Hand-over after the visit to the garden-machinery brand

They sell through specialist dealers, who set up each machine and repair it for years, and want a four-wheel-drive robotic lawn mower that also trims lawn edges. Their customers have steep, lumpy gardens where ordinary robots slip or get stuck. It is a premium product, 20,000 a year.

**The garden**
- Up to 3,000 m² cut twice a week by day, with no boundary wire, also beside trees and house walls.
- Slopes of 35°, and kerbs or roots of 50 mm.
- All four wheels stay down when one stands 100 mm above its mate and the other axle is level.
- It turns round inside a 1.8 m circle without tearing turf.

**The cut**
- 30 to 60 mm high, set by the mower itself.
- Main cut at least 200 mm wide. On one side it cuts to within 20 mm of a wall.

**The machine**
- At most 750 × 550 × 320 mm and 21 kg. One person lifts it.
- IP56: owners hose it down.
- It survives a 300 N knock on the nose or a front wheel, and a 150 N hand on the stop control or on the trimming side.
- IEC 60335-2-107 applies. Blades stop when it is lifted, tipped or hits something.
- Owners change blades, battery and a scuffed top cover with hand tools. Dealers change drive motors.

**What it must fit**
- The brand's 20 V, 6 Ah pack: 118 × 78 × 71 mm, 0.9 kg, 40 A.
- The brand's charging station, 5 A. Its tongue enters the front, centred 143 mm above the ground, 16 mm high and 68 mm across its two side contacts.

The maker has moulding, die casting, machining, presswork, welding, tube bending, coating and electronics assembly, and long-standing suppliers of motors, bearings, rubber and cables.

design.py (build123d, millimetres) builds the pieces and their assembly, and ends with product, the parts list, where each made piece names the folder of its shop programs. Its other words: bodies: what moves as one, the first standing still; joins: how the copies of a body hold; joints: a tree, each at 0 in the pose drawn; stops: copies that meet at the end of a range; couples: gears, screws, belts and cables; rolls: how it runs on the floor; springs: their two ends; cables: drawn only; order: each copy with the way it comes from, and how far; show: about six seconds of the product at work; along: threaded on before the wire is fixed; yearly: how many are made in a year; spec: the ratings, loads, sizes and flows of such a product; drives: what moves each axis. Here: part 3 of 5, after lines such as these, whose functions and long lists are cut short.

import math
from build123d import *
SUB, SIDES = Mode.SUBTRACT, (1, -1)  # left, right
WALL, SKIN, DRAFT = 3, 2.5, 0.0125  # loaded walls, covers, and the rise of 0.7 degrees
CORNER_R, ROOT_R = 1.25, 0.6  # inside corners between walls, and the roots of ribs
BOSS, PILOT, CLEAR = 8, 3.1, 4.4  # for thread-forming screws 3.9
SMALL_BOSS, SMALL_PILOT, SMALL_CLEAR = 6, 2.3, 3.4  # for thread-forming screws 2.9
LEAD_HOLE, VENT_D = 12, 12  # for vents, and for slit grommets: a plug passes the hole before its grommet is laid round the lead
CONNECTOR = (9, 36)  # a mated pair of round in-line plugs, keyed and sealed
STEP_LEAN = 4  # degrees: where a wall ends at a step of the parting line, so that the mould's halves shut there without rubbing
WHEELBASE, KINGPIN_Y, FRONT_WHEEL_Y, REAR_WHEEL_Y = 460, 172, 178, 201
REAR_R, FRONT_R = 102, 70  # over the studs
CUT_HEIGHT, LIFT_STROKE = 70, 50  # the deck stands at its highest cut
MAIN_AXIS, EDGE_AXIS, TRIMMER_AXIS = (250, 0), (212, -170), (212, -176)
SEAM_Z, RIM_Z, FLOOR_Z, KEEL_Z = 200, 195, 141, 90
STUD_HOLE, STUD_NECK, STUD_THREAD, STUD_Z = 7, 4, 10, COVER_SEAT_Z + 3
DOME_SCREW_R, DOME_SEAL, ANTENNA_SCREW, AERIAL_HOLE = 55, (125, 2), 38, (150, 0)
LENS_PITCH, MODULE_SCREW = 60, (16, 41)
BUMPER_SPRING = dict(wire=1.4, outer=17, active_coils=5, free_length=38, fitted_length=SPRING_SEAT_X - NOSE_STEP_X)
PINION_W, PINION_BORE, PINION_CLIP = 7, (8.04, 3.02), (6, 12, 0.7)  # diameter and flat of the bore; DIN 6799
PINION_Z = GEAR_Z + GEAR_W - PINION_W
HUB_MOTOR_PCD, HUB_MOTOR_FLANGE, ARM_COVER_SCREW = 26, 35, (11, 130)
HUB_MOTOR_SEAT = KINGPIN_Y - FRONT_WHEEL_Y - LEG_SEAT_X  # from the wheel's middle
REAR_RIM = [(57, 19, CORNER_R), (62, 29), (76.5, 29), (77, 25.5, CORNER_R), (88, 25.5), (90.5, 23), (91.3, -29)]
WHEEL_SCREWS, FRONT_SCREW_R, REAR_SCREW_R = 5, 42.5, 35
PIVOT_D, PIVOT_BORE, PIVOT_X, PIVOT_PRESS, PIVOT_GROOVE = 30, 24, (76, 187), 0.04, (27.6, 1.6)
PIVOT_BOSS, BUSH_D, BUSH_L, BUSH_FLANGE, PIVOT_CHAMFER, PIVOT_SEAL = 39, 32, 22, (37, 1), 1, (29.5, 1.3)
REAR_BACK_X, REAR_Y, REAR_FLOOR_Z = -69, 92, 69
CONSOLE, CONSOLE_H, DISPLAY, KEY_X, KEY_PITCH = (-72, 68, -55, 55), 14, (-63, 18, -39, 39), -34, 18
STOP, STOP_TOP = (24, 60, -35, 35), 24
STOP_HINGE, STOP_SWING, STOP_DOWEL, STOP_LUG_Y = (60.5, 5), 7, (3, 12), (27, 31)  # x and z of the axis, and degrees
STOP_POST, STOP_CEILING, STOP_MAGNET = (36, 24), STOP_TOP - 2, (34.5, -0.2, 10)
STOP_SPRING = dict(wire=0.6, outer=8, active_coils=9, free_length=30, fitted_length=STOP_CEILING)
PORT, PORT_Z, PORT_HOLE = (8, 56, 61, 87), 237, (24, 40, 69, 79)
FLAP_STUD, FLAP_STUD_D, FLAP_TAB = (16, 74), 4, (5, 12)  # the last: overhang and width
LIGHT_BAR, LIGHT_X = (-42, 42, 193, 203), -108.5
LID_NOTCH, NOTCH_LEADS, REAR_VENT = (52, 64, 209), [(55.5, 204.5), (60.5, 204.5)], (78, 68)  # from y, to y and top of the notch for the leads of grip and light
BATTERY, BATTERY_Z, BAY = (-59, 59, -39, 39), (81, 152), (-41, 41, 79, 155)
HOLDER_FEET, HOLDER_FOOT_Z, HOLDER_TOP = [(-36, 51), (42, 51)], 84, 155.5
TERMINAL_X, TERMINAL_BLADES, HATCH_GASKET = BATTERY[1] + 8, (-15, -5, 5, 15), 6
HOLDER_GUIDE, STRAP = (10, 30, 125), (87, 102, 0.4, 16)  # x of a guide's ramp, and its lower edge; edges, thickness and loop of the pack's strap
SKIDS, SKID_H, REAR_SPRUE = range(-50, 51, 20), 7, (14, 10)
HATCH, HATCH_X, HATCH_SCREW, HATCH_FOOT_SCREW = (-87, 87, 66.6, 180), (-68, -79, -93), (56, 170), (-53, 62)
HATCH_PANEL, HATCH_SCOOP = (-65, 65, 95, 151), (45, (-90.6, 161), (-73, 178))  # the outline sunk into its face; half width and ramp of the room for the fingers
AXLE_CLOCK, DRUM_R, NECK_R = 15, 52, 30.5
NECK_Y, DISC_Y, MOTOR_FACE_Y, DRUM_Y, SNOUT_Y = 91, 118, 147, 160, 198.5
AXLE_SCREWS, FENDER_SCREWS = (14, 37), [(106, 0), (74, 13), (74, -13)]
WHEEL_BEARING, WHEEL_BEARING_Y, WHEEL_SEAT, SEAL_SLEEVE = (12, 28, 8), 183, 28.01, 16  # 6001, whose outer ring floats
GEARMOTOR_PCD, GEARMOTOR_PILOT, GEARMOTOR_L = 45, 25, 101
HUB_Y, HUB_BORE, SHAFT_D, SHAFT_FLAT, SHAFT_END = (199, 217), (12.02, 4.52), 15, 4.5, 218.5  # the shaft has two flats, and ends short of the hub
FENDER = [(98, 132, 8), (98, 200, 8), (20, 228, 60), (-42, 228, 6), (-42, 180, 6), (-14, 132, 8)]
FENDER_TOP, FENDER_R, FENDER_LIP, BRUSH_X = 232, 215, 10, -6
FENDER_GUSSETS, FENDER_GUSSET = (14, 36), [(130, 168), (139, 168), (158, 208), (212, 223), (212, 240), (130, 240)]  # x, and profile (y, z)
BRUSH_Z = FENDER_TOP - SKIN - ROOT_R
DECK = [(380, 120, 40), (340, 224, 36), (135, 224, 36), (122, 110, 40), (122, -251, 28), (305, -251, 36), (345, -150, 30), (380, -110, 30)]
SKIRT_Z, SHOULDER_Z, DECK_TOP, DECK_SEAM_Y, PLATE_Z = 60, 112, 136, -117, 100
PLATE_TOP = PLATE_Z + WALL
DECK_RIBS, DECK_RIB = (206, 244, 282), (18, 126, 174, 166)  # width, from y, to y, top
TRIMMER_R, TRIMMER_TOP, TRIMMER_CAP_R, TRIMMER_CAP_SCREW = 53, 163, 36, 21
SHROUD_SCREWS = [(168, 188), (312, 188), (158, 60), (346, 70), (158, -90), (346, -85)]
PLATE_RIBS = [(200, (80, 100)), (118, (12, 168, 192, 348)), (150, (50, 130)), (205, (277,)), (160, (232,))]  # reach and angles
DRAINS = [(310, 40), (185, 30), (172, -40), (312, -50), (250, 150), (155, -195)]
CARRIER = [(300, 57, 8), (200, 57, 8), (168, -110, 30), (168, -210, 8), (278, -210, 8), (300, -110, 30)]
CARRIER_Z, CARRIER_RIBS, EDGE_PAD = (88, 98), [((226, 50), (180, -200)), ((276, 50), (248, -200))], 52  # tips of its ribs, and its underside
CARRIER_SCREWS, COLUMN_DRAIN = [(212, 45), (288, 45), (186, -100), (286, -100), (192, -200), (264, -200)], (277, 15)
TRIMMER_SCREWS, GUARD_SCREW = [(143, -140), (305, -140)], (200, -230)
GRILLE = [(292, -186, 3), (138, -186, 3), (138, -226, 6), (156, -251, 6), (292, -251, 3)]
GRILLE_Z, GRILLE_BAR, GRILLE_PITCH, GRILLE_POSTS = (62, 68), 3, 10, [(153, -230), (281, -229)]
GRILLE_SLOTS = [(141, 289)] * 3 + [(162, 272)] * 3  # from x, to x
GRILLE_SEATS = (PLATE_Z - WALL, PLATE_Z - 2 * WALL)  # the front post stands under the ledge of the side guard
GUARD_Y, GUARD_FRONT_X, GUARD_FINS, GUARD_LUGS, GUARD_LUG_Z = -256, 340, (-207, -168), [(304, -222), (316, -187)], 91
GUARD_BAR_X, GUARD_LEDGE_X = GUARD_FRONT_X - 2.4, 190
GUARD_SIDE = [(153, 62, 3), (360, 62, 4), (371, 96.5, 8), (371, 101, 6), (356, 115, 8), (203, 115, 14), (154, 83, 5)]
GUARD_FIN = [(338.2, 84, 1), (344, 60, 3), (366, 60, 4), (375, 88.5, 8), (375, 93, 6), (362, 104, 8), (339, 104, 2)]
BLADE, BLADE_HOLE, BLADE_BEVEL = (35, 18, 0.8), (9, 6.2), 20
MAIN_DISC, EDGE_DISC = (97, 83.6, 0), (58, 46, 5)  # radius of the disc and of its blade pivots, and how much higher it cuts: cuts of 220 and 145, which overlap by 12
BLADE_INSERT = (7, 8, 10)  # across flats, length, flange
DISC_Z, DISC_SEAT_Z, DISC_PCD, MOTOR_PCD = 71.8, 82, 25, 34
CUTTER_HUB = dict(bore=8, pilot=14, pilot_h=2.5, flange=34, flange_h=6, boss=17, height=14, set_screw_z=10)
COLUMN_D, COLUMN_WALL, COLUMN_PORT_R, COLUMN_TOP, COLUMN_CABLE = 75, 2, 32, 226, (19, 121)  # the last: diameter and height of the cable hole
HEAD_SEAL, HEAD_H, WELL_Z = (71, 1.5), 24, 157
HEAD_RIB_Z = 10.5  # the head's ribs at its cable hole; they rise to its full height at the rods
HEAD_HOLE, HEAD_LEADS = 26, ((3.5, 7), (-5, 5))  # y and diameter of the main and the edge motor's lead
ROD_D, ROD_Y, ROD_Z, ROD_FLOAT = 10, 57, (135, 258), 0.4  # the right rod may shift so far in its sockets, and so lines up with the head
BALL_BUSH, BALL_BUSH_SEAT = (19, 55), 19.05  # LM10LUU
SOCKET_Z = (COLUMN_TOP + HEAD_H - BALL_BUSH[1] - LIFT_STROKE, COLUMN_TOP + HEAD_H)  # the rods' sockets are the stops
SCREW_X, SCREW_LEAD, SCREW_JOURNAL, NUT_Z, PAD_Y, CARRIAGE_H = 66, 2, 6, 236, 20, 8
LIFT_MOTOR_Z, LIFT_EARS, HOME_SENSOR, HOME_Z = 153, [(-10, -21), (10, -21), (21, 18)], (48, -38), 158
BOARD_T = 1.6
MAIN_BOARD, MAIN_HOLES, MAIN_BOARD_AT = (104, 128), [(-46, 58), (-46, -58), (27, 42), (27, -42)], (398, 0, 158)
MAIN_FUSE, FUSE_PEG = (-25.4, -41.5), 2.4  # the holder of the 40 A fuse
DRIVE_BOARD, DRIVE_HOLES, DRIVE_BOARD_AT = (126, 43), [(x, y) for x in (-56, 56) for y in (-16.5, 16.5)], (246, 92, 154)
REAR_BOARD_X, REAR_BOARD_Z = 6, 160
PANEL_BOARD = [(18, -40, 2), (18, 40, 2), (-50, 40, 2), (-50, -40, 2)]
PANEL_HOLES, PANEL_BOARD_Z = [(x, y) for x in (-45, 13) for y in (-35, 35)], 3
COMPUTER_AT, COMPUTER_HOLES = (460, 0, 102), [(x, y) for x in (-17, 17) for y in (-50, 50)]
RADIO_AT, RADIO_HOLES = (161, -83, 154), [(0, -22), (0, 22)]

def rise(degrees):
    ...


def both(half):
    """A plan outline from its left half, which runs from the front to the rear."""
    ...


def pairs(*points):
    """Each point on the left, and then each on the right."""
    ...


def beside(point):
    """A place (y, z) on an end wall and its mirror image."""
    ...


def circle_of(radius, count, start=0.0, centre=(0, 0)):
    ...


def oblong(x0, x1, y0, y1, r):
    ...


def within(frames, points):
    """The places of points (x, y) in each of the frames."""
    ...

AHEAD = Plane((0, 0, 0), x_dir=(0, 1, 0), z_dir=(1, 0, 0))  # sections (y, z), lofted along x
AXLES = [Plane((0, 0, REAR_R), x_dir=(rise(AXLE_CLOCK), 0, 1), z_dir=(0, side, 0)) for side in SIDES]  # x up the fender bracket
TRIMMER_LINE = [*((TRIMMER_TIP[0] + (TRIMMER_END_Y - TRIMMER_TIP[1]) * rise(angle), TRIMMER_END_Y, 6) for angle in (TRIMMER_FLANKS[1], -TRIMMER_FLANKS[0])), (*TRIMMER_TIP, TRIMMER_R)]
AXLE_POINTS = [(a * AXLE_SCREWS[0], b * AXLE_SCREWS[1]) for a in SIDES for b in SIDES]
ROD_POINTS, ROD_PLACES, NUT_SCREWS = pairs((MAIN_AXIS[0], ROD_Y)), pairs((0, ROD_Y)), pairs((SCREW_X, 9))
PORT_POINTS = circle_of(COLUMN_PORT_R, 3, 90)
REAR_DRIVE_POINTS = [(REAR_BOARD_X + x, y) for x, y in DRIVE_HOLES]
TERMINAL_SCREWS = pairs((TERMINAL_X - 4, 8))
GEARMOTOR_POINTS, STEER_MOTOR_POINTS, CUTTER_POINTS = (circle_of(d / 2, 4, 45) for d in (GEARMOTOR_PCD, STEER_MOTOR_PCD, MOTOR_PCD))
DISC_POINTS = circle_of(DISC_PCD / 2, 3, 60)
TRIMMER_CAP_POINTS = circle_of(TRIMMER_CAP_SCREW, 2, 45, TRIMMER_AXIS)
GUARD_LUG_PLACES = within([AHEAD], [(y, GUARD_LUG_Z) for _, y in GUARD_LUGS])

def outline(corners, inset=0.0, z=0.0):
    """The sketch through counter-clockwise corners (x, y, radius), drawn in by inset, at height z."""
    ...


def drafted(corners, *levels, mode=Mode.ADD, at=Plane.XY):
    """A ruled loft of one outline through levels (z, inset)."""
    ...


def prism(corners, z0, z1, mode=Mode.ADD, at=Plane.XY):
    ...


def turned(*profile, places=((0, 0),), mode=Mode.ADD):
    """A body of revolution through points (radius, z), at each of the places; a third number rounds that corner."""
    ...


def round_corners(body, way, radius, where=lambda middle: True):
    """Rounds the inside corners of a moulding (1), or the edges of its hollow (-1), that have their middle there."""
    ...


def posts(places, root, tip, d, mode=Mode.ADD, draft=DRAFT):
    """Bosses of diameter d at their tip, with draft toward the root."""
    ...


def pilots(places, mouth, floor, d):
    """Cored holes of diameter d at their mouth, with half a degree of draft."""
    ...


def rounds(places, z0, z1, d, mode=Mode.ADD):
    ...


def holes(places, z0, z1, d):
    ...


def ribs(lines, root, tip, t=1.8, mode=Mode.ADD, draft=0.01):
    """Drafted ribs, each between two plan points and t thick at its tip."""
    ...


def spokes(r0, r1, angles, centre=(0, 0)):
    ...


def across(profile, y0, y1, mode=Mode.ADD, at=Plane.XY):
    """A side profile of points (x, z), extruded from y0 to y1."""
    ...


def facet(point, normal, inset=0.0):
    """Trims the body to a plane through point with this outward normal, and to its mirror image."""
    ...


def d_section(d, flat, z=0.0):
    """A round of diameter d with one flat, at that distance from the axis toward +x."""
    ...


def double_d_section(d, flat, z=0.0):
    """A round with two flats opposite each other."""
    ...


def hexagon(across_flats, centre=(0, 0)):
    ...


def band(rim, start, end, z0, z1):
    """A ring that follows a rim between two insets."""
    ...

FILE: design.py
def make_stop_button(side_cores=True):
    """Hinged at its front on two dowels, and held under the console by its flange. Pressed, it takes its magnet away from the switch, until both posts stand on the lid."""
    shape, flange, (hinge_x, hinge_z), (x, y, z), swing = oblong(*STOP, 13), CONSOLE_H - SKIN, STOP_HINGE, STOP_MAGNET, math.radians(STOP_SWING)
    foot = hinge_z - (hinge_z - (hinge_x - STOP_POST[0] + 2) * math.sin(swing)) / math.cos(swing)

    def lugs(top, mode):
        for side in SIDES:
            drafted(oblong(hinge_x - 7, hinge_x + 3.5, *sorted(side * y for y in STOP_LUG_Y), 0.6), (hinge_z - 3.5, 0.1), (top, 0.1 - (top - hinge_z + 3.5) * 0.01), mode=mode)

    with BuildPart() as room:
        drafted(shape, (flange - 3, 2), (STOP_TOP - 4.5, 3), (STOP_CEILING, 5))
        round_corners(room, -1, CORNER_R, lambda p: p.Z > flange)
        lugs(STOP_TOP, SUB)
        ribs([((x + 9.5, STOP[2]), (x + 9.5, STOP[3]))], STOP_TOP, flange + 2, 1.5, SUB)
        round_corners(room, -1, ROOT_R, lambda p: p.Z > flange)
    with BuildPart() as button:
        drafted(shape, (flange - 1.5, 0), (STOP_TOP - 4, 1), (STOP_TOP - 1.2, 2.1), (STOP_TOP, 4.8))
        drafted([(46, STOP[2], 0.3), (46, STOP[3], 0.3), *shape[2:]], (flange - 1.5, -2), (flange, -1.95))
        lugs(flange - 1.5, Mode.ADD)
        add(room.part, mode=SUB)
        posts(pairs(STOP_POST), STOP_CEILING + 1, foot, 4)
        ribs([((x - 3, y + 3.85), (x + 9.5, y + 3.85))], STOP_CEILING + 1, z - 3.5, 1.5)  # the magnet is glued to this
        ribs([((x - 1, y + 2.4), (x + 1, y + 2.4))], STOP_CEILING + 1, z + 3.05, 2)
        if side_cores:
            holes([Pos(hinge_x, 0, hinge_z) * Rot(90, 0, 0)], -STOP_LUG_Y[1] - 1, STOP_LUG_Y[1] + 1, STOP_DOWEL[0] - 0.06)
    return button.part


def make_port_flap(barb=True):
    """Plugs the USB port, and is lifted by the tab that overhangs its pad; a barbed stud keeps it on the lid when it is open."""
    r, under, (overhang, width) = FLAP_STUD_D / 2 + 0.25, PORT_Z - WALL - 0.1, FLAP_TAB
    with BuildPart() as flap:
        drafted(oblong(*PORT, 6), (PORT_Z, 3), (PORT_Z + 2, 3.1), (PORT_Z + 3, 4))
        drafted(oblong(PORT[1] - 8, PORT[1] + overhang, FLAP_STUD[1] - width / 2, FLAP_STUD[1] + width / 2, 3), (PORT_Z, 0), (PORT_Z + 1.8, 0.1))
        drafted(oblong(*PORT_HOLE, 2), (PORT_Z, -0.35), (PORT_Z - WALL, -0.3))
        turned((0, PORT_Z + 1), (r + 0.05, PORT_Z + 1), (r, under), (r - 1, under - 3), (0, under - 3), places=[FLAP_STUD])
        if barb:
            turned((0, under), (r + 0.4, under), (r - 1, under - 3), (0, under - 3), places=[FLAP_STUD])
    return flap.part


def make_light_bar():
    with BuildPart() as bar:
        drafted(oblong(*LIGHT_BAR, 1.5), (LIGHT_X, 0.1), (LIGHT_X - WALL - 0.2, 0.15), at=AHEAD)
        drafted(oblong(*LIGHT_BAR, 1.5), (LIGHT_X, -2.5), (LIGHT_X + 1.2, -2.45), at=AHEAD)
    return bar.part


def hatch_face(inset):
    (_, low, high), (_, y, z0, z1) = HATCH_X, HATCH
    lean = (low - high) / (z1 - z0)
    facet((low, 0, z0), (-1, 0, -lean), inset)
    facet((low, y - 14, z0), (-1, 0.75, -lean), inset)


def hatch_scoop(inset):
    half, (x0, z0), (x1, z1) = HATCH_SCOOP
    with BuildPart() as scoop:
        drafted(oblong(-half, half, z0 - 20, z1 + 20, 4), (HATCH_X[2] - 3, -inset - 0.4), (HATCH_X[0] + 2, -inset), at=AHEAD)
        facet((x0, 0, z0), (z1 - z0, 0, x0 - x1), -inset)
    return scoop.part


def hatch_form(inset):
    drafted(oblong(*HATCH, 6), (HATCH_X[0] + bool(inset), inset), (HATCH_X[2] - 2, inset + 0.3), at=AHEAD)
    hatch_face(inset)


def make_battery_hatch(side_cores=True):
    """Closes the battery bay: a frame that presses the gasket, two ribs that hold the pack, a ribbed foot with two tongues under the tub, and a scoop under the grip."""
    (front, seat, back), screws = HATCH_X, within([AHEAD], beside(HATCH_SCREW))
    with BuildPart() as frame:
        drafted(oblong(*BAY, 4), (front + 0.1, -4.3), (back, -4.6), at=AHEAD)
        drafted(oblong(*BAY, 4), (front + 1, -2.3), (back - 1, -2), mode=SUB, at=AHEAD)
    with BuildPart() as fingers:
        for y in (-20, 20):
            drafted(oblong(y - 0.7, y + 0.7, STRAP[1] + 3, 135, 0.5), (back, -0.32), (BATTERY[0] - 0.4, 0), at=AHEAD)
        hatch_face(1)
    with BuildPart() as seam:
        add(AHEAD.location * band(oblong(*HATCH_PANEL, 6), 0, 1.2, back - 1, front))
    with BuildPart() as under_skin:
        add(seam.part)
        hatch_face(0.4)
    with BuildPart() as room:
        hatch_form(SKIN)
        add(frame.part, mode=SUB)
        round_corners(room, -1, CORNER_R, lambda p: p.X < front - 1)
        add(hatch_scoop(SKIN), mode=SUB)
        posts(screws, back - 2, seat, 13, SUB)
    with BuildPart() as hatch:
        hatch_form(0)
        add([room.part, hatch_scoop(0)], mode=SUB)
        add(fingers.part)
        round_corners(hatch, 1, ROOT_R)
        add(seam.part - under_skin.part, mode=SUB)
        for y in (HATCH_FOOT_SCREW[1], -HATCH_FOOT_SCREW[1]):
            drafted(oblong(y - 8, y + 8, HATCH[2], REAR_FLOOR_Z, 0.6), (front, 0), (HATCH_FOOT_SCREW[0] + 7, 0.19), at=AHEAD)
        for y in SKIDS:
            drafted(oblong(y - 1, y + 1, REAR_FLOOR_Z - SKID_H, HATCH[2] + 1.5, 0.5), (front, 0), (seat + 1, 0.12), at=AHEAD)
        posts(screws, back - 2, seat - SKIN, 8.2, SUB)
        holes(screws, seat - 3, seat + 1, CLEAR)
        if side_cores:
            holes(pairs(HATCH_FOOT_SCREW), HATCH[2] - 1, REAR_FLOOR_Z + 1, CLEAR)
    return hatch.part


def make_battery_holder():
    """A tunnel that carries the rear drive board; two ramped guides centre the pack before it meets the blades of the terminal block."""
    (start, end, low), wall = HOLDER_GUIDE, BATTERY[3] + 2.8
    guide = [(BATTERY[1], BATTERY[3] + 0.1, 0.5), (BATTERY[1], wall, 0.5), (start, wall, 0.5), (start, wall - 1.4, 0.5), (end, BATTERY[3] + 0.1, 5)]
    shape = oblong(BATTERY[0] - 5, TERMINAL_X + 3.5, BATTERY[2] - 4.2, BATTERY[3] + 4.2, 4)
    with BuildPart() as holder:
        drafted(shape, (HOLDER_FOOT_Z, 0), (HOLDER_TOP, 1))
        for x, y in pairs(*HOLDER_FEET):
            drafted(oblong(x - 6, x + 6, *sorted((y + math.copysign(5, y), y - math.copysign(10, y))), 3), (HOLDER_FOOT_Z, 0), (HOLDER_FOOT_Z + WALL, 0.1))
        posts(REAR_DRIVE_POINTS, HOLDER_TOP - 1, REAR_BOARD_Z, SMALL_BOSS)
        drafted(oblong(BATTERY[0] - 10, TERMINAL_X + 3.5, BATTERY[2] - 4.2, BATTERY[3] + 4.2, 4), (HOLDER_FOOT_Z - 1, SKIN), (HOLDER_TOP - SKIN, SKIN + 1), mode=SUB)
        facet((BATTERY[0], 0, HOLDER_FOOT_Z), (-1, 0, rise(STEP_LEAN)))
        round_corners(holder, 1, ROOT_R, lambda p: HOLDER_FOOT_Z + 10 < p.Z < HOLDER_TOP)
        for corners in (guide, [(x, -y, r) for x, y, r in reversed(guide)]):
            drafted(corners, (low, 0.26), (HOLDER_TOP - 1, 0))
        holes(pairs(*HOLDER_FEET), HOLDER_FOOT_Z - 1, HOLDER_FOOT_Z + 4, CLEAR)
        pilots(REAR_DRIVE_POINTS, REAR_BOARD_Z, HOLDER_TOP - 1, SMALL_PILOT)
        holes(TERMINAL_SCREWS, HOLDER_TOP - 4, HOLDER_TOP + 1, SMALL_CLEAR)
        prism(oblong(TERMINAL_X - 9, TERMINAL_X - 1, -38.5, -25, 2), HOLDER_TOP - 4, HOLDER_TOP + 1, SUB)
    return holder.part


# ================================================================ Rear axle: z runs outward from the mower's middle


def make_axle_housing(machined=True):
    """Neck for the gearmotor, whose heat it leads out; snout with the outboard bearing and a seal, guard drum, and the bracket of the fender."""
    bracket, seat, pilot, shoulder = both([(116, 9, 4), (30, 36, 5)]), WHEEL_SEAT / 2, GEARMOTOR_PILOT / 2, WHEEL_BEARING_Y - 0.5
    face, disc = MOTOR_FACE_Y + WALL, DISC_Y + WALL
    with BuildPart() as housing:
        drafted(bracket, (DISC_Y, 0), (DISC_Y + 4.5, 0.045), (DISC_Y + 13, 0.3))
        drafted(bracket, (disc, 2.9), (DISC_Y + 14, 2.3), mode=SUB)
        turned((0, DISC_Y), (DRUM_R, DISC_Y), (DRUM_R - 0.6, DRUM_Y), (0, DRUM_Y))
        posts(pairs((DRUM_R - 7.5, 28)), DISC_Y + 1, DISC_Y + 12.5, 4, draft=0.05)  # fills the wedge between the bracket's rim and the drum
        turned((0, disc), (DRUM_R - 3.6, disc), (DRUM_R - 2.5, DRUM_Y + 1), (0, DRUM_Y + 1), mode=SUB)
        turned((0, NECK_Y), (NECK_R, NECK_Y), (NECK_R + 0.45, DISC_Y), (NECK_R + 0.45, disc), (NECK_R - 0.55, face), (seat + 3.1, face), (seat + 2.4, SNOUT_Y), (0, SNOUT_Y))
        ribs(spokes(NECK_R - 2, DRUM_R - 2, (30, 150, 210, 330)), DISC_Y + 1, face - 4, 1.8, draft=0.033)
        turned((0, NECK_Y - 1), (NECK_R - 2.5, NECK_Y - 1), (NECK_R - 3.8, MOTOR_FACE_Y), (pilot + 0.4, MOTOR_FACE_Y), (pilot - 0.25, MOTOR_FACE_Y + 0.65), (pilot - 0.45, face + 1),
               (pilot + 0.05, face + 1), (seat - 0.75, shoulder), (seat - 0.2, SNOUT_Y - 0.7), (seat + 0.5, SNOUT_Y), (0, SNOUT_Y), mode=SUB)
        if machined:
            holes([(0, 0)], MOTOR_FACE_Y, shoulder, 2 * pilot)
            holes([(0, 0)], shoulder, SNOUT_Y, 2 * seat)
        holes(AXLE_POINTS + FENDER_SCREWS, DISC_Y - 1, disc + 1, CLEAR)
        holes(GEARMOTOR_POINTS, MOTOR_FACE_Y - 1, face + 1, CLEAR)
    return housing.part


def make_wheel_shield():
    """Closes the inside of the rear rim, with a labyrinth gap all round."""
    z, lip = MOTOR_FACE_Y + WALL, REAR_WHEEL_Y + REAR_RIM[-1][1]
    with BuildPart() as shield:
        turned((17.9, z), (33, z), (47, DRUM_Y + 3), (84, lip - 2), (86.5, lip + 6), (84.4, lip + 6), (82.4, lip, CORNER_R), (46.2, DRUM_Y + 5), (32.3, z + 2, CORNER_R), (17.9, z + 2))
        holes(GEARMOTOR_POINTS, z - 1, z + 3, CLEAR)
    return shield.part


def make_wheel_hub(machined=True):
    """Sits on both flats of the 12 mm shaft, clamped against its shoulder through sleeve and inner ring; five tapped bosses carry the rim."""
    (z0, z1), screws = HUB_Y, circle_of(REAR_SCREW_R, WHEEL_SCREWS)
    with BuildPart() as hub:
        turned((0, z0), (9.5, z0), (10, z1 - 3.5), (REAR_SCREW_R + 6.8, z1 - 3.5), (REAR_SCREW_R + 7, z1), (10.9, z1), (10.8, z1 + 2.5), (0, z1 + 2.5))
        posts(screws, z1 - 1, z1 - 10, 10, draft=0.03)
        ribs(spokes(8, REAR_SCREW_R - 3.5, range(0, 360, 72)), z1 - 1, z1 - 9, 2.5)
        if machined:
            extrude(double_d_section(*HUB_BORE, z0), z1 - z0 + 3, dir=(0, 0, 1), mode=SUB)
            holes(screws, z0, z1, 5)  # tapped M5
        else:
            posts([(0, 0)], z0, z1 + 3, 7.4, SUB, 0.025)
            posts(screws, z1 - 10, z1, 3, SUB, 0.03)
    return hub.part


def make_rear_rim():
    """A dished web with ten ribs behind it."""
    with BuildPart() as spoke_ribs:
        ribs(spokes(44, 90, range(18, 360, 36)), 28, -14)
        turned((45, 17), (45, 14), (58, 6), (89.6, -12), (89, 23.5), (75.5, 24), (75, 27.5), (63, 27.5), (57.8, 17), mode=Mode.INTERSECT)
    with BuildPart() as rim:
        turned((11, 16), (11.1, 19), *REAR_RIM, (88.5, -29), (87.7, 22.7, 2), (74.6, 22.7, CORNER_R), (74.1, 26.2, CORNER_R), (63.8, 26.2, CORNER_R), (58.8, 16, 2 * CORNER_R))
        add(spoke_ribs.part)
        round_corners(rim, 1, ROOT_R, lambda p: p.Z > 0)
        holes(circle_of(REAR_SCREW_R, WHEEL_SCREWS), 15, 20, 5.4)
    return rim.part


def fender_form(inset):
    drafted(FENDER, (158 - inset, inset), (FENDER_TOP + 5, inset + 0.8))
    with Locations((0, 180, FENDER_TOP - FENDER_R)):
        Cylinder(FENDER_R - inset, 200, rotation=(90, 0, -90), mode=Mode.INTERSECT)


def make_left_fender(side_cores=True):
    """An arched roof with a lip, the gusseted web that is screwed to the axle housing, and a slot for the tyre brush."""
    web_y = FENDER[0][1]
    with BuildPart() as room:
        fender_form(SKIN)
        round_corners(room, -1, CORNER_R, lambda p: p.Z > SEAM_Z)
        ribs([((BRUSH_X + 4 * side, 176), (BRUSH_X + 4 * side, 222)) for side in SIDES], FENDER_TOP, FENDER_TOP - 9, mode=SUB)
    with BuildPart() as within_wall:
        fender_form(SKIN / 2)
    with BuildPart() as gussets:
        ribs([((x, web_y), (x, 215)) for x in FENDER_GUSSETS], FENDER_TOP, 165, 1.4, draft=0.009)
        across(FENDER_GUSSET, -60, 0, Mode.INTERSECT, Plane((0, 0, 0), x_dir=(0, 1, 0), z_dir=(0, 0, 1)))
        add(within_wall.part, mode=Mode.INTERSECT)
    with BuildPart() as wheel_room:
        with Locations((0, 180, FENDER_TOP - FENDER_R)):
            Cylinder(FENDER_R - FENDER_LIP, 200, rotation=(90, 0, -90))
        across([(-8, FENDER_TOP), (-1, 162), (42, 162), (80, FENDER_TOP)], 100, web_y + 6, SUB)
    with BuildPart() as fender:
        fender_form(0)
        add(room.part, mode=SUB)
        add(wheel_room.part, mode=SUB)
        add(gussets.part)
        round_corners(fender, 1, ROOT_R)
        if side_cores:
            posts(within(AXLES[:1], FENDER_SCREWS), web_y + 1.5, DISC_Y + WALL, BOSS)
            pilots(within(AXLES[:1], FENDER_SCREWS), DISC_Y + WALL, web_y + 1, PILOT)
    return fender.part


def make_right_fender(side_cores=True):
    with BuildPart() as fender:
        add(mirror(make_left_fender(side_cores), Plane.XZ, mode=Mode.PRIVATE))
    return fender.part


# ================================================================ Deck and lift


def deck_form(inset):
    drafted(DECK, (SKIRT_Z - inset, inset - 3), (SKIRT_Z + 5 - inset / 2, inset - 2.8), (SKIRT_Z + 8 - inset / 2, inset), (SHOULDER_Z - inset / 2, inset + 5), (DECK_TOP - inset, inset / 2 + 25))


def deck_half(side):
    """Keeps the main shroud (1) or the trimmer's side (-1)."""
    split(bisect_by=Plane((0, DECK_SEAM_Y + 0.15 * side, SHOULDER_Z), z_dir=(0, side, DRAFT * side)), keep=Keep.TOP)


def deck_ribs(inset):
    width, y0, y1, top = DECK_RIB
    for x in DECK_RIBS:
        sections = [(DECK_TOP - WALL - 1, y1 + 4), (top - inset, y0 + 16)]
        loft([outline(oblong(x - width / 2, x + width / 2, y0, y, 4), inset * (1 + 0.2 * k) + k, z) for k, (z, y) in enumerate(sections)], ruled=True)


def make_deck_shroud():
    """Covers the main disc; three wedge ribs close the gap to the body on the left."""
    with BuildPart() as room:
        deck_form(WALL)
        round_corners(room, -1, CORNER_R, lambda p: p.Z > SKIRT_Z)
        deck_ribs(SKIN)
        posts(SHROUD_SCREWS, DECK_TOP, PLATE_TOP, BOSS, SUB)
    with BuildPart() as shroud:
        deck_form(0)
        deck_ribs(0)
        round_corners(shroud, 1, ROOT_R)
        add(room.part, mode=SUB)
        deck_half(1)
        holes([MAIN_AXIS], DECK_TOP - 4, DECK_TOP + 1, COLUMN_D + 0.6)
        holes(ROD_POINTS, DECK_TOP - 4, DECK_TOP + 1, ROD_D + 9)
        pilots(SHROUD_SCREWS, PLATE_TOP, DECK_TOP - 6, PILOT)
    return shroud.part


def trimmer_form(inset):
    deck_form(inset)
    drafted(TRIMMER_LINE, (SHOULDER_Z, inset - 1), (TRIMMER_TOP - inset - 2, inset + 1), (TRIMMER_TOP - inset, inset + 2.6))


def make_trimmer_housing():
    """The right side of the deck, with the drum over the edge motor; its skirt is open only where the guard stands before it."""
    screws = [*TRIMMER_SCREWS, GUARD_SCREW, *GRILLE_POSTS]
    with BuildPart() as room:
        trimmer_form(WALL)
        round_corners(room, -1, CORNER_R, lambda p: p.Z > SKIRT_Z)
        posts(screws, TRIMMER_TOP, PLATE_TOP, BOSS - 0.2, SUB)
    with BuildPart() as housing:
        trimmer_form(0)
        round_corners(housing, 1, ROOT_R)
        add(room.part, mode=SUB)
        deck_half(-1)
        drafted(oblong(GUARD_LEDGE_X - 2, 420, -300, GUARD_FINS[1] + 5, 3), (SKIRT_Z - 1, 0), (PLATE_Z + 0.5, 1), mode=SUB)
        drafted(oblong(GUARD_SIDE[0][0] - 4, 220, -300, -230, 3), (SKIRT_Z - 1, 0), (GRILLE_Z[1] + 1, 0.3), mode=SUB)
        for screw, below_top in zip(screws, (8, 5, 8, 8, 7)):
            pilots([screw], PLATE_TOP, DECK_TOP - below_top, PILOT)
        holes([TRIMMER_AXIS], TRIMMER_TOP - 4, TRIMMER_TOP + 1, 28)
        holes(TRIMMER_CAP_POINTS, TRIMMER_TOP - 4, TRIMMER_TOP + 1, SMALL_CLEAR)
    return housing.part


def make_trimmer_cap():
    r, screws = TRIMMER_CAP_R, circle_of(TRIMMER_CAP_SCREW, 2)
    with BuildPart() as cap:
        turned((r - 8.5, 0), (r, 0), (r - 0.02, 1.8), (r - 1.2, 2.8), (r - 6.2, 2.8), (r - 6.6, 8.5), (r - 8, 10), (0, 10), (0, 7.5), (r - 9, 7.5))
        posts(screws, 8, 0, SMALL_BOSS)
        ribs([((-half, y), (half, y)) for y, half in ((-12, 22), (0, 25), (12, 22))], 9, 13, 3)
        pilots(screws, 0, 8, SMALL_PILOT)
    return cap.part


def make_deck_plate(side_cores=True):
    """The ribbed floor of the deck: it lies on the motor carrier, and carries the shrouds and the guards."""
    with BuildPart() as plate:
        drafted(DECK, (PLATE_Z, 8.5), (PLATE_TOP + 5, 9.2))
        drafted(DECK, (PLATE_TOP, 11.2), (PLATE_TOP + 6, 11), mode=SUB)
        posts([MAIN_AXIS], PLATE_Z + 1, PLATE_TOP + 6, COLUMN_D + 5.5)
        lines = [line for reach, angles in PLATE_RIBS for line in spokes(COLUMN_D / 2 + 1.5, reach, angles, MAIN_AXIS)]
        ribs(lines, PLATE_Z + 1, PLATE_TOP + 5.5, 2)
        posts(CARRIER_SCREWS, PLATE_Z + 1, PLATE_TOP + 10, BOSS)
        ribs([((x - 1, y - 6), (x - 1, y + 6)) for x, y in GUARD_LUGS], PLATE_Z + 1, GUARD_LUG_Z - 6, 2.8)
        if side_cores:
            for x, y in GUARD_LUGS:
                posts(within([AHEAD], [(y, GUARD_LUG_Z)]), x - 0.5, GUARD_BAR_X, BOSS - 0.5)
                pilots(within([AHEAD], [(y, GUARD_LUG_Z)]), GUARD_BAR_X, x + 1, PILOT)
        posts([MAIN_AXIS], PLATE_TOP + 7, PLATE_Z - 1, COLUMN_D + 0.5, SUB)
        holes([EDGE_AXIS], PLATE_Z - 1, PLATE_TOP + 1, EDGE_PAD + 1)
        pilots(CARRIER_SCREWS, PLATE_Z, PLATE_TOP + 10, PILOT)
        holes([*SHROUD_SCREWS, *TRIMMER_SCREWS, GUARD_SCREW, *GRILLE_POSTS, *DRAINS], PLATE_Z - 1, PLATE_TOP + 1, CLEAR)
    return plate.part


def make_motor_carrier():
    """The spine of the deck: it holds both motors and the column on two pads, bears the trimmer's side, and gives the motors' heat to the air that the discs stir."""
    (tips, web), axes = CARRIER_Z, (MAIN_AXIS, EDGE_AXIS)
    screws = [*((x + dx, y + dy) for x, y in axes for dx, dy in CUTTER_POINTS), *((MAIN_AXIS[0] + x, y) for x, y in PORT_POINTS), *CARRIER_SCREWS, COLUMN_DRAIN]
    with BuildPart() as carrier:
        drafted(CARRIER, (PLATE_Z, 0), (tips, 0.3))
        drafted(CARRIER, (web, 2.9), (tips - 1, 2.3), mode=SUB)
        for (x, y), way in zip(axes, (1, -1)):  # a key reaches each set screw through the rim
            drafted(oblong(x - 8, x + 8, *sorted((y + way * 25, y + way * 70)), 1), (web, 0), (tips - 1, -0.6), mode=SUB)
        ribs(CARRIER_RIBS, web + 1, tips, 2, draft=0.05)
        for axis, d in zip(axes, (COLUMN_D, EDGE_PAD)):
            posts([axis], PLATE_Z - 1, PLATE_TOP, d, draft=0.05)
        posts(axes, web - 1, PLATE_TOP, 22.1, SUB, 0.05)
        posts(screws, web - 1, PLATE_TOP, 4.2, SUB, 0.05)
    return carrier.part


def guard_wall(profile, y0, y1):
    """An upright wall of this side profile, thickest at the underside of the ledge."""
    with BuildPart() as wall:
        drafted(oblong(100, 400, y0, y1, 0.5), (SKIRT_Z - 3, 0.4), (PLATE_Z - WALL, 0), (SHOULDER_Z + 5, 0.2))
        prism(profile, -y1 - 1, 1 - y0, Mode.INTERSECT, Plane.XZ)
    return wall.part


def make_side_guard(side_cores=True):
    """The red guard of the edge disc: side plate, ledge, and a front bar with two fins."""
    front, inner = GUARD_FRONT_X - 1, GUARD_FINS[1] + 2.4
    ledge = [(front, GUARD_Y + 2, 0.5), (front, GUARD_FINS[1], 0.5), (front + 12, GUARD_FINS[1], 0.3), (front + 3, inner + 0.2, 4), (front - 15, inner, 4), (front - 30, -231, 4), (296, -231, 4), (290, -220, 4), (GUARD_LEDGE_X, -220, 4), (GUARD_LEDGE_X, GUARD_Y + 2, 0.5)]
    with BuildPart() as guard:
        add([guard_wall(GUARD_SIDE, GUARD_Y, GUARD_Y + 3.4), *(guard_wall(GUARD_FIN, y - 1.6, y + 1.6) for y in GUARD_FINS)])
        drafted(ledge, (PLATE_Z - WALL, 0), (PLATE_Z, 0.1))
        drafted(oblong(GUARD_BAR_X, GUARD_BAR_X + WALL, GUARD_Y + 2, inner, 0.5), (84, 0.15), (PLATE_Z - WALL, 0), (PLATE_Z + 3, 0.1))
        holes([GUARD_SCREW, GRILLE_POSTS[1]], PLATE_Z - 4, PLATE_Z + 1, CLEAR)
        if side_cores:
            holes(GUARD_LUG_PLACES, GUARD_BAR_X - 1, GUARD_FRONT_X + 2, CLEAR)
    return guard.part


def make_finger_guard():
    """A grille under the outer half of the edge disc: grass rises between its bars, a finger does not. It hangs on two hollow posts."""
    (low, high), inner, slot = GRILLE_Z, GRILLE[0][1], GRILLE_PITCH - GRILLE_BAR
    with BuildPart() as grille:
        drafted(GRILLE, (low, 0), (high, 0.1))
        for k, (start, end) in enumerate(GRILLE_SLOTS):
            y = inner - GRILLE_PITCH * (k + 1)
            drafted(oblong(start, end, y, y + slot, 2), (low, 0), (high, -0.1), mode=SUB)
        for post, top in zip(GRILLE_POSTS, GRILLE_SEATS):
            posts([post], high - 1, top + WALL, 12.6)
            posts([post], low, top, 8, SUB)
            holes([post], top - 1, top + WALL + 1, CLEAR)
    return grille.part


def column_section():
    """A round extrusion with three screw ports inside its wall."""
    with BuildSketch() as section:
        Circle(COLUMN_D / 2)
        Circle(COLUMN_D / 2 - COLUMN_WALL, mode=SUB)
        with Locations(*PORT_POINTS):
            Circle(4)
            Circle(PILOT / 2, mode=SUB)
    return section.sketch


def make_lift_column():
    """Holds the main motor and takes the deck's leads up into the body; z = 0 is its foot."""
    with BuildPart() as column:
        extrude(column_section(), COLUMN_TOP - PLATE_TOP)
        with Locations((0, -COLUMN_D / 2, COLUMN_CABLE[1] - PLATE_TOP)):
            Cylinder(COLUMN_CABLE[0] / 2, 10, rotation=(90, 0, 0), mode=SUB)
    return column.part

def make_lift_carriage():
    """Rides on the nut and lifts the column's head on two pads in line with the screw, so that the deck can float; its fork on the column keeps it from turning. z = 0 is the pads' top."""
    shape, top, nut = both([(SCREW_X + 13, 25, 6), (42, 25, 6), (26, 38, 2), (18, 30, 1)]), -1.5, NUT_Z - COLUMN_TOP
    with BuildPart() as carriage:
        drafted(shape, (top - WALL, 0.06), (top, 0))
        posts(pairs((SCREW_X, PAD_Y)), top - 1, 0, 4)
        posts(NUT_SCREWS, top - 1, nut, SMALL_BOSS)
        posts([(SCREW_X, 0)], top - 1, -CARRIAGE_H, 20)
        ribs([((SCREW_X, side * 9), (SCREW_X, side * (PAD_Y + 2))) for side in SIDES], top - 1, 1 - CARRIAGE_H, 2)
        posts([(SCREW_X, 0)], -CARRIAGE_H - 1, top - WALL, 16, SUB)
        holes([(0, 0)], top - 4, 0, COLUMN_D + 1.2)
        holes([(SCREW_X, 0)], top - 4, 0, 10.6)
        pilots(NUT_SCREWS, nut, top - 0.5, SMALL_PILOT)
    return carriage.part


def make_column_head(machined=True):
    """Seals the column, and guides it on two long ball bushes; its forked arm rests on the carriage, and a stem holds the home magnet. z = 0 is its underside."""
    shape, low = both([(SCREW_X + 12, 27, 5), (53, 47, 6), (0, ROD_Y + 5, 4), (-46, 24, 20)]), HEAD_H - BALL_BUSH[1]
    seat, ring = BALL_BUSH_SEAT / 2, sum(HEAD_SEAL) / 2
    with BuildPart() as braces:  # they carry the moments of the bushes
        ribs([((x * 6, side * (ROD_Y - 9)), (x * 9, side * 11)) for side in SIDES for x in SIDES], 1, HEAD_H, 2, draft=0.03)
        turned((0, 0), (ROD_Y, 0), (ROD_Y, HEAD_H), (HEAD_HOLE / 2, HEAD_RIB_Z), (0, HEAD_RIB_Z), mode=Mode.INTERSECT)
    with BuildPart() as head:
        drafted(shape, (0, 0), (WALL, 0.1))
        drafted(oblong(SCREW_X - 14, SCREW_X + 30, -14, 14, 8), (0, 0), (WALL, -0.2), mode=SUB)
        turned((0, low), (seat + 2.5, low), (seat + 3, 0), (seat + 2.5, HEAD_H), (0, HEAD_H), places=ROD_PLACES)
        posts([(0, 0)], 1, 12, HEAD_HOLE + 5.5, draft=0.03)
        posts([HOME_SENSOR], 1, -12, 9.6, draft=0.03)
        add(braces.solids())
        ribs([((14, side * 5), (SCREW_X + 6, side * (PAD_Y + 1))) for side in SIDES], 1, 9, 2, draft=0.05)
        turned((0, low), (seat + 0.5, low), (seat - 0.15, low + 0.65), (seat - 0.8, -3), (seat - 0.15, HEAD_H - 0.65), (seat + 0.5, HEAD_H), (0, HEAD_H), places=ROD_PLACES, mode=SUB)
        if machined:
            holes(ROD_PLACES, low, HEAD_H, BALL_BUSH_SEAT)
        posts([(0, 0)], 13, -1, HEAD_HOLE - 0.2, SUB, 0.04)
        posts([HOME_SENSOR], -13, -9, 6.05, SUB, 0.05)
        posts([HOME_SENSOR], -10, 0, 3.4, SUB, 0.05)
        holes(PORT_POINTS, -1, 4, CLEAR)
        turned((ring - 1.1, -1), (ring + 1.1, -1), (ring + 0.95, 1.15), (ring - 0.95, 1.15), mode=SUB)  # groove of the O-ring
    return head.part


def make_cutter_hub():
    """Held on the flat of the motor's shaft by a set screw; z = 0 is the disc's seat."""
    h = CUTTER_HUB
    with BuildPart() as hub:
        turned((h["bore"] / 2, -h["pilot_h"]), (h["pilot"] / 2 - 0.5, -h["pilot_h"]), (h["pilot"] / 2, 0.5 - h["pilot_h"]), (h["pilot"] / 2, 0), (h["flange"] / 2, 0), (h["flange"] / 2, h["flange_h"]),
               (h["boss"] / 2, h["flange_h"]), (h["boss"] / 2, h["height"] - 0.5), (h["boss"] / 2 - 0.5, h["height"]), (h["bore"] / 2, h["height"]))
        holes(DISC_POINTS, 0, h["flange_h"], 4)  # tapped M4
        holes([Pos(0, 0, h["set_screw_z"]) * Rot(0, 90, 0)], 0, h["boss"], 4)  # tapped M4
    return hub.part


def cutter_disc(radius, pivot, lift):
    """A dished disc with two bosses for the blades' hexagon inserts, which hang in them by their flanges; z = 0 is the hub's seat."""
    low, flat, pivots, (across_flats, length, flange) = DISC_Z + lift - DISC_SEAT_Z, pivot - 11, circle_of(pivot, 2), BLADE_INSERT
    with BuildPart() as disc:
        turned((CUTTER_HUB["pilot"] / 2 + 0.05, -WALL), (19, -WALL), (flat, low), (radius, low), (radius - 0.2, low + 6), (radius - 2.2, low + 6), (radius - 2.4, low + WALL), (flat + 0.6, low + WALL), (19.6, 0), (CUTTER_HUB["pilot"] / 2 + 0.05, 0))
        posts(pivots, low + 1, low + length, flange + 3)
        for centre in pivots:
            drafted(hexagon(across_flats, centre), (low, 0.045), (low + length, -0.03), mode=SUB)
        holes(DISC_POINTS, -4, 1, CLEAR)
    return disc.part


def make_main_disc():
    return cutter_disc(*MAIN_DISC)


def make_edge_disc():
    return cutter_disc(*EDGE_DISC)


def make_blade():
    """Ground on both long edges; it swings about its hole."""
    (length, width, t), (end, hole) = BLADE, BLADE_HOLE
    land = (t - 0.1) / rise(BLADE_BEVEL)
    with BuildPart() as blade:
        with BuildSketch(Plane.YZ.offset(-end)):
            Polygon((-width / 2, 0), (width / 2, 0), (width / 2, 0.1), (width / 2 - land, t), (land - width / 2, t), (-width / 2, 0.1), align=None)
        extrude(amount=length)
        holes([(0, 0)], -1, 1, hole)
    return blade.part


# ================================================================ Boards


def board(corners, screws):
    with BuildPart() as part:
        prism(corners, 0, BOARD_T)
        holes(screws, -1, 2, 3.2)
    return part.part


def centred(size, r=3):
    return oblong(-size[0] / 2, size[0] / 2, -size[1] / 2, size[1] / 2, r)


def make_main_board():
    with BuildPart() as part:
        add(board(centred(MAIN_BOARD), MAIN_HOLES))
        holes([MAIN_FUSE], -1, 2, FUSE_PEG)
    return part.part


def make_drive_board():
    return board(centred(DRIVE_BOARD), DRIVE_HOLES)


def make_panel_board():
    return board(PANEL_BOARD, PANEL_HOLES)


# ================================================================ Springs and bought parts


def sleeve(outer, inner, z0, z1):
    with BuildPart() as part:
        turned((inner / 2, z0), (outer / 2, z0), (outer / 2, z1), (inner / 2, z1))
    return part.part


def coil(spring):
    return sleeve(spring["outer"], spring["outer"] - 2 * spring["wire"], 0, spring["fitted_length"])


def make_bumper_spring():
    return coil(BUMPER_SPRING)


def make_stop_spring():
    return coil(STOP_SPRING)


def socket(across_flats, z0, z1):
    with BuildSketch(Plane.XY.offset(z0)) as hexagon:
        RegularPolygon(across_flats / 2, 6, major_radius=False)
    extrude(hexagon.sketch, z1 - z0, mode=SUB)


def tapping_screw(d, length):
    with BuildPart() as screw:
        turned((0, -length), (0.1 * d, -length), (d / 2, 0.8 * d - length), (d / 2, 0), (0.95 * d, 0), (0.95 * d, 0.48 * d), (0.63 * d, 0.83 * d), (0, 0.83 * d))
        socket(0.8 * d, 0.35 * d, d)
    return screw.part


def button_screw(d, length):
    """ISO 7380."""
    with BuildPart() as screw:
        turned((0, -length), (0.39 * d, -length), (d / 2, 0.12 * d - length), (d / 2, 0), (0.95 * d, 0), (0.95 * d, 0.08 * d), (0.82 * d, 0.27 * d), (0.39 * d, 0.55 * d), (0, 0.55 * d))
        socket(0.6 * d, 0.2 * d, d)
    return screw.part


def countersunk_screw(d, length):
    """ISO 10642."""
    with BuildPart() as screw:
        turned((0, -length), (0.4 * d, -length), (d / 2, 0.1 * d - length), (d / 2, -0.62 * d), (1.12 * d, 0), (0, 0))
        socket(0.66 * d, -0.45 * d, 1)
    return screw.part


def set_screw(d, length):
    """ISO 4026."""
    with BuildPart() as screw:
        turned((0, -length), (0.39 * d, -length), (d / 2, 0.12 * d - length), (d / 2, 0), (0, 0))
        socket(d / 2, -d / 2, 1)
    return screw.part


def nut(d, across_flats, height):
    """ISO 4032."""
    with BuildPart() as part:
        with BuildSketch():
            RegularPolygon(across_flats / 2, 6, major_radius=False)
            Circle(d / 2, mode=SUB)
        extrude(amount=height)
    return part.part


def blade_screw():
    """A shoulder screw; z = 0 is the end of the shoulder."""
    shoulder = DISC_Z - CUT_HEIGHT
    with BuildPart() as screw:
        turned((0, -7), (1.6, -7), (2, -6.6), (2, 0), (3, 0), (3, shoulder), (5, shoulder), (5, shoulder + 1), (3.5, shoulder + 2.2), (0, shoulder + 2.2))
        socket(3, shoulder, 5)
    return screw.part


def blade_insert():
    """A hexagon with a flange, tapped M4; z = 0 is the end that the blade screw's shoulder bears on."""
    across_flats, length, flange = BLADE_INSERT
    with BuildPart() as insert:
        prism(hexagon(across_flats), 0, length)
        rounds([(0, 0)], length, length + 1, flange)
        holes([(0, 0)], 0, length + 1, 4)
    return insert.part


def ball_stud():
    """It cuts its own thread; z = 0 is the face of its hexagon."""
    with BuildPart() as stud:
        turned((0, -STUD_THREAD), (0.4, -STUD_THREAD), (1.95, 3 - STUD_THREAD), (1.95, 0), (STUD_NECK / 2, 0), (STUD_NECK / 2, 9), (0, 9))
        prism(hexagon(6), 0, 2)
        with Locations((0, 0, 9.4)):
            Sphere(STUD_NECK / 2 + 0.8)
    return stud.part


def bearing(size, inner_ring):
    """The outer and the inner ring."""
    bore, outside, width = size
    return sleeve(outside, inner_ring + 0.5, 0, width), sleeve(inner_ring, bore, 0, width)


def circlip(groove, outer, t):
    """DIN 471, or DIN 6799; it is open toward -x."""
    with BuildPart() as clip:
        turned((groove / 2, 0), (outer / 2, 0), (outer / 2, t), (groove / 2, t))
        with Locations((-groove / 2, 0, 0)):
            Box(10, 3, 10, mode=SUB)
    return clip.part


def flanged_bush():
    with BuildPart() as bush:
        bore, (flange, t) = PIVOT_D / 2 + 0.02, BUSH_FLANGE
        turned((bore, -t), (flange / 2, -t), (flange / 2, 0), (BUSH_D / 2 + 0.03, 0), (BUSH_D / 2 + 0.03, BUSH_L - t), (bore, BUSH_L - t))
    return bush.part


def rod(d, z0, z1, lead=0.5):
    with BuildPart() as part:
        turned((0, z0), (d / 2 - lead, z0), (d / 2, z0 + lead), (d / 2, z1 - lead), (d / 2 - lead, z1), (0, z1))
    return part.part


def o_ring(bore, cord):
    with BuildPart() as ring:
        Torus((bore + cord) / 2, cord / 2)
    return ring.part


def grommet(hole, wall, leads):
    """Pushed into a wall until its barb is through, with a hole (x, y, diameter) for each lead; z = 0 is the underside of its lip."""
    r, under = hole / 2, -wall - 0.2
    with BuildPart() as part:
        turned((0, under - 1.5), (r - 0.4, under - 1.5), (r + 1, under), (r + 0.4, under), (r + 0.4, 0), (r + 1.5, 0), (r + 1.5, 1), (0, 1))
        for x, y, d in leads:
            holes([(x, y)], under - 2, 2, d)
    return part.part


def notch_grommet():
    """Fills the notch in the rear lid's wall and stands on the tub's seal, so that its leads come away with the lid."""
    start, end, top = LID_NOTCH
    with BuildPart() as part:
        prism(oblong(REAR_BACK_X - 1, REAR_BACK_X + WALL + 1, start - 0.5, end + 0.5, 0.5), SEAM_Z, top + 0.5)
        for x in (REAR_BACK_X - 1.4, REAR_BACK_X + WALL + 0.2):
            prism(oblong(x, x + 1.2, start - 2, end + 2, 0.5), SEAM_Z, top + 2)
        holes(within([AHEAD], NOTCH_LEADS), REAR_BACK_X - 2, REAR_BACK_X + 5, 2)
    return part.part


def vent_plug():
    r = VENT_D / 2
    with BuildPart() as part:
        turned((3, -6), (r - 0.6, -6), (r + 1, -WALL - 0.2), (r + 0.4, -WALL - 0.2), (r + 0.4, 0), (8, 0), (8, 2), (7, 3), (0, 3), (0, 1.5), (3, 1.5))
    return part.part


def blanking_plug():
    with BuildPart() as part:
        turned((0, -8), (4.3, -8), (5.3, -6.5), (5.3, 0), (6.5, 0), (6.5, 1.2), (0, 1.2))
    return part.part


def ring_terminal():
    """For M3; its barrel points along y."""
    with BuildPart() as part:
        prism(oblong(-3, 3, -3, 7, 2.9), 0, 0.8)
        rounds([Pos(0, 0, -1) * Rot(-90, 0, 0)], 5.5, 11.5, 3.4)
        holes([(0, 0)], -1, 1, 3.2)
    return part.part


def cable_seal(hole, height, leads, flange=0):
    """A slit rubber bung with a hole for each lead (y, diameter); z = 0 is its top, under the flange."""
    with BuildPart() as part:
        rounds([(0, 0)], -height, 0, hole + 1.1)
        if flange:
            rounds([(0, 0)], 0, 1.5, flange)
        for y, d in leads:
            holes([(0, y)], -height, 2, d)
    return part.part


def in_line_plug():
    """Both halves, mated, along x."""
    d, length = CONNECTOR
    half = [(0.35 * d, length / 2), (d / 2, length / 2 - 5), (d / 2, 0.4)]
    with BuildPart() as plug:
        turned((0, length / 2), *half, (d / 2 - 0.4, 0), *((r, -z) for r, z in reversed(half)), (0, -length / 2), places=[Rot(0, 90, 0)])
    return plug.part


def block(shape, z0, z1, screws=(), r=1):
    with BuildPart() as part:
        prism(oblong(*shape, r), z0, z1)
        if screws:
            holes(screws, z0, z1, 3.2)
    return part.part


def flatted_shaft(d, flat, z0, z1, flat_from, flat_to):
    with BuildPart() as shaft:
        turned((0, z0), (d / 2 - 0.4, z0), (d / 2, z0 + 0.4), (d / 2, z1 - 0.4), (d / 2 - 0.4, z1), (0, z1))
        prism(oblong(flat, d, -d, d, 0.5), flat_from, flat_to, SUB)
    return shaft.part


def steering_output():
    """The pinion sits on its flat, between the flat's end and an E-clip."""
    groove, outside, t = PINION_CLIP
    with BuildPart() as shaft:
        add(flatted_shaft(8, 3, PINION_Z - 2.1, SEAM_Z + WALL + 10, PINION_Z - 3, PINION_Z + PINION_W))
        turned((groove / 2, PINION_Z - t - 0.1), (outside, PINION_Z - t - 0.1), (outside, PINION_Z - 0.05), (groove / 2, PINION_Z - 0.05), mode=SUB)
    return shaft.part


def gearmotor_shaft():
    """A shoulder for the outboard bearing, which slides on, two flats for the hub, and a thread in its end."""
    start, r = MOTOR_FACE_Y - 20, WHEEL_BEARING[0] / 2 - 0.005
    with BuildPart() as shaft:
        turned((0, start), (SHAFT_D / 2, start), (SHAFT_D / 2, WHEEL_BEARING_Y), (r, WHEEL_BEARING_Y), (r, SHAFT_END - 0.5), (r - 0.5, SHAFT_END), (0, SHAFT_END))
        for side in SIDES:
            prism(oblong(*sorted((side * SHAFT_FLAT, side * SHAFT_D)), -SHAFT_D, SHAFT_D, 0.5), HUB_Y[0] - 0.5, SHAFT_END, SUB)
        holes([(0, 0)], SHAFT_END - 14, SHAFT_END, 5)
    return shaft.part


def gearmotor():
    """Flange, three planetary stages, the brushless motor, and the cap over its Hall board and brake."""
    face, end, pilot, bore = MOTOR_FACE_Y, MOTOR_FACE_Y - GEARMOTOR_L, GEARMOTOR_PILOT / 2 - 0.015, SHAFT_D / 2 + 0.03
    with BuildPart() as case:
        turned((0, end), (19, end), (19, end + 18), (21, end + 18), (21, face - 48), (22, face - 48), (22, face - 8), (26, face - 8), (26, face), (pilot, face), (pilot, face + 2),
               (10, face + 2), (10, face), (bore, face), (bore, face - 20), (0, face - 20))
        holes(GEARMOTOR_POINTS, face - 8, face, 4)
    return case.part


def hub_motor_axle():
    """The hollow axle with its flange, the stator with the brake in its bore, and the carrier of the planets."""
    seat, flange = HUB_MOTOR_SEAT, HUB_MOTOR_FLANGE / 2
    with BuildPart() as axle:
        turned((3.5, seat - 4), (6, seat - 4), (6, seat), (flange, seat), (flange, -27.5), (7.5, -27.5), (7.5, -19), (38, -19), (38, 0), (14, 0), (14, 3), (30, 3), (30, 10), (7.5, 10), (7.5, 17), (0, 17), (0, -10), (3.5, -10))
        holes(circle_of(HUB_MOTOR_PCD / 2, 4, 45), seat, seat + 10, 4)
    return axle.part


def hub_motor_shell():
    with BuildPart() as shell:
        turned((7.53, -26), (40, -26), (48, -21), (48, 20), (47, 21), (13.9, 21), (13.9, 25), (0, 25), (0, 17.1), (7.53, 17.1), (7.53, 11), (31, 11), (31, 2), (39, 2), (39, -20), (7.53, -20))
        holes(circle_of(FRONT_SCREW_R, WHEEL_SCREWS), 12, 21, 4)
    return shell.part


def steering_actuator():
    with BuildPart() as case:
        turned((4.03, -2), (8, -2), (8, 0), (18, 0), (18, 26), (17.5, 26), (17.5, 49), (15, 49), (15, 54), (0, 54), (0, 10), (4.03, 10))
        holes(STEER_MOTOR_POINTS, 0, 6, 3)
    return case.part


def cutter_motor(d, length):
    """The case with its stator and both bearings."""
    with BuildPart() as case:
        turned((4.03, -2), (11, -2), (11, 0), (d / 2, 0), (d / 2, length - 6), (d / 2 - 3, length - 3), (10, length - 3), (10, length), (0, length), (0, length - 3), (4.03, length - 3),
               (4.03, length - 10), (d / 4 + 0.5, length - 10), (d / 4 + 0.5, 9), (4.03, 9))
        holes(CUTTER_POINTS, 0, 7, 4)
    return case.part


def cutter_rotor(d, length):
    with BuildPart() as rotor:
        add(flatted_shaft(8, 3.3, DISC_SEAT_Z - 2, PLATE_TOP + length - 3.5, DISC_SEAT_Z + 6, DISC_SEAT_Z + 14))
        rounds([(0, 0)], PLATE_TOP + 9.1, PLATE_TOP + length - 10.1, d / 2)
    return rotor.part


def lift_actuator():
    """A worm gearbox with its motor lying beside it; z = 0 is the underside of its three ears."""
    with BuildPart() as case:
        prism(oblong(-16, 16, -15, 31, 3), -6, 15)
        prism(oblong(-15, 15, -26, -10, 4), 0, 2.5)
        prism(oblong(10, 25, 13, 23, 4), 0, 2.5)
        rounds([Pos(0, 0, 6) * Rot(-90, 0, 0)], 30, 63, 24)
        holes(LIFT_EARS, -1, 3, SMALL_CLEAR)
        holes([(0, 0)], -3, 16, 14.06)
    return case.part


def lift_output():
    with BuildPart() as output:
        rounds([(0, 0)], -3, 16, 14)
        extrude(d_section(6, 2.5, 2), 15, dir=(0, 0, 1), mode=SUB)
    return output.part


def lead_screw():
    """Its flatted foot is set into the gear motor with retaining compound, and its journal turns in the upper housing."""
    end, r = SOCKET_Z[1] - LIFT_MOTOR_Z, SCREW_JOURNAL / 2
    with BuildPart() as screw:
        turned((0, 16), (4, 16), (4, end), (r, end), (r, end + 5), (r - 1, end + 6), (0, end + 6))
        extrude(d_section(5.96, 2.48, 3), 13, dir=(0, 0, 1))
    return screw.part


def lead_nut():
    with BuildPart() as part:
        turned((4.03, -11.5), (5.1, -11.5), (5.1, 0), (12.5, 0), (12.5, 3.5), (4.03, 3.5))
        holes(pairs((0, NUT_SCREWS[0][1])), -1, 4, SMALL_CLEAR)
    return part.part


def battery_pack():
    """With a strap to draw it by, and flared slots for the blades."""
    (x0, x1, y0, y1), (low, high, t, loop) = BATTERY, STRAP
    strap = oblong(x0 - loop, x0 + 40, y0 - t, y1 + t, 10)
    with BuildPart() as pack:
        add(band(strap, 0, t + 0.05, low, high))
        prism(oblong(y0, y1, *BATTERY_Z, 5), x0, x1, at=AHEAD)
        for y in TERMINAL_BLADES:
            drafted(oblong(y - 0.5, y + 0.5, BATTERY_Z[1] - 22, BATTERY_Z[1] - 10, 0.4), (x1 - 11, 0), (x1 - 3, 0), (x1, -1.2), mode=SUB, at=AHEAD)
    return pack.part


def terminal_block():
    top = HOLDER_TOP - SKIN
    with BuildPart() as part:
        prism(oblong(BATTERY[1], TERMINAL_X, -20, 20, 1), top - 28, top)
        for y in TERMINAL_BLADES:
            tip = BATTERY[1] - 10
            prism([(BATTERY[1] + 1, y - 0.5, 0.3), (BATTERY[1] + 1, y + 0.5, 0.3), (tip + 1, y + 0.5, 0.3), (tip - 1, y, 0.3), (tip + 1, y - 0.5, 0.3)], BATTERY_Z[1] - 20, BATTERY_Z[1] - 12)
        holes(TERMINAL_SCREWS, top - 9, top, SMALL_PILOT)
    return part.part


def stereo_camera():
    y = MODULE_SCREW[1]
    with BuildPart() as camera:
        prism(oblong(-38, 38, y - 9, y + 9, 2), -16, -9)
        rounds(beside((LENS_PITCH / 2, y)), -9, -1.6, 12)
        holes(beside(MODULE_SCREW), -17, -8, 3.2)
    return camera.part


def gnss_receiver():
    """Ground plane, and the two stacked patches."""
    with BuildPart() as unit:
        rounds([(0, 0)], 0, 2, 86)
        prism(centred((50, 50)), 2, 8)
        prism(centred((36, 36)), 8, 13)
        holes(pairs((0, ANTENNA_SCREW)), -1, 3, 3.2)
    return unit.part


def vision_computer():
    """The module under its finned heat spreader."""
    with BuildPart() as unit:
        prism(centred((43, 110)), 0, 2)
        prism(centred((41, 88)), 2, 10)
        ribs([((-19, y), (19, y)) for y in range(-40, 41, 8)], 9, 26, 2)
        holes(COMPUTER_HOLES, -1, 3, 3.2)
    return unit.part


def radio_module():
    with BuildPart() as unit:
        prism(centred((26, 52)), 0, 2)
        prism(centred((23, 32), 1), 2, 6)
        holes(RADIO_HOLES, -1, 3, 3.2)
    return unit.part


def rain_sensor():
    with BuildPart() as sensor:
        prism(centred((12, 16), 2), -SKIN - 5, -SKIN)
        rounds(pairs((0, 3)), -SKIN, 2.5, 3)
    return sensor.part


def tyre_brush():
    """A strip back with nine tufts; z = 0 is the top of the back."""
    with BuildPart() as brush:
        prism(oblong(-2.98, 2.98, -23, 23, 0.5), -7, 0)
        rounds([(0, 5 * k) for k in range(-4, 5)], 2 * REAR_R + 0.5 - BRUSH_Z, -7, 4)
    return brush.part


# ================================================================ Where the copies stand

FLIP = Rot(180, 0, 0)


def at(points, z, frames=(Plane.XY,), turn=Rot(0, 0, 0)):
    """Places at height z over the points in each frame. A screw placed so points down; with FLIP it points up."""
    return [place * Pos(0, 0, z) * turn for place in within(frames, points)]


def axis_of(frames, z=0.0, turn=Rot(0, 0, 0)):
    return at([(0, 0)], z, frames, turn)


def inside_wall(z):
    """How far the inside of a tub's wall lies within its rim at height z."""
    return 5.96 + (SEAM_Z + 1 - z) * DRAFT
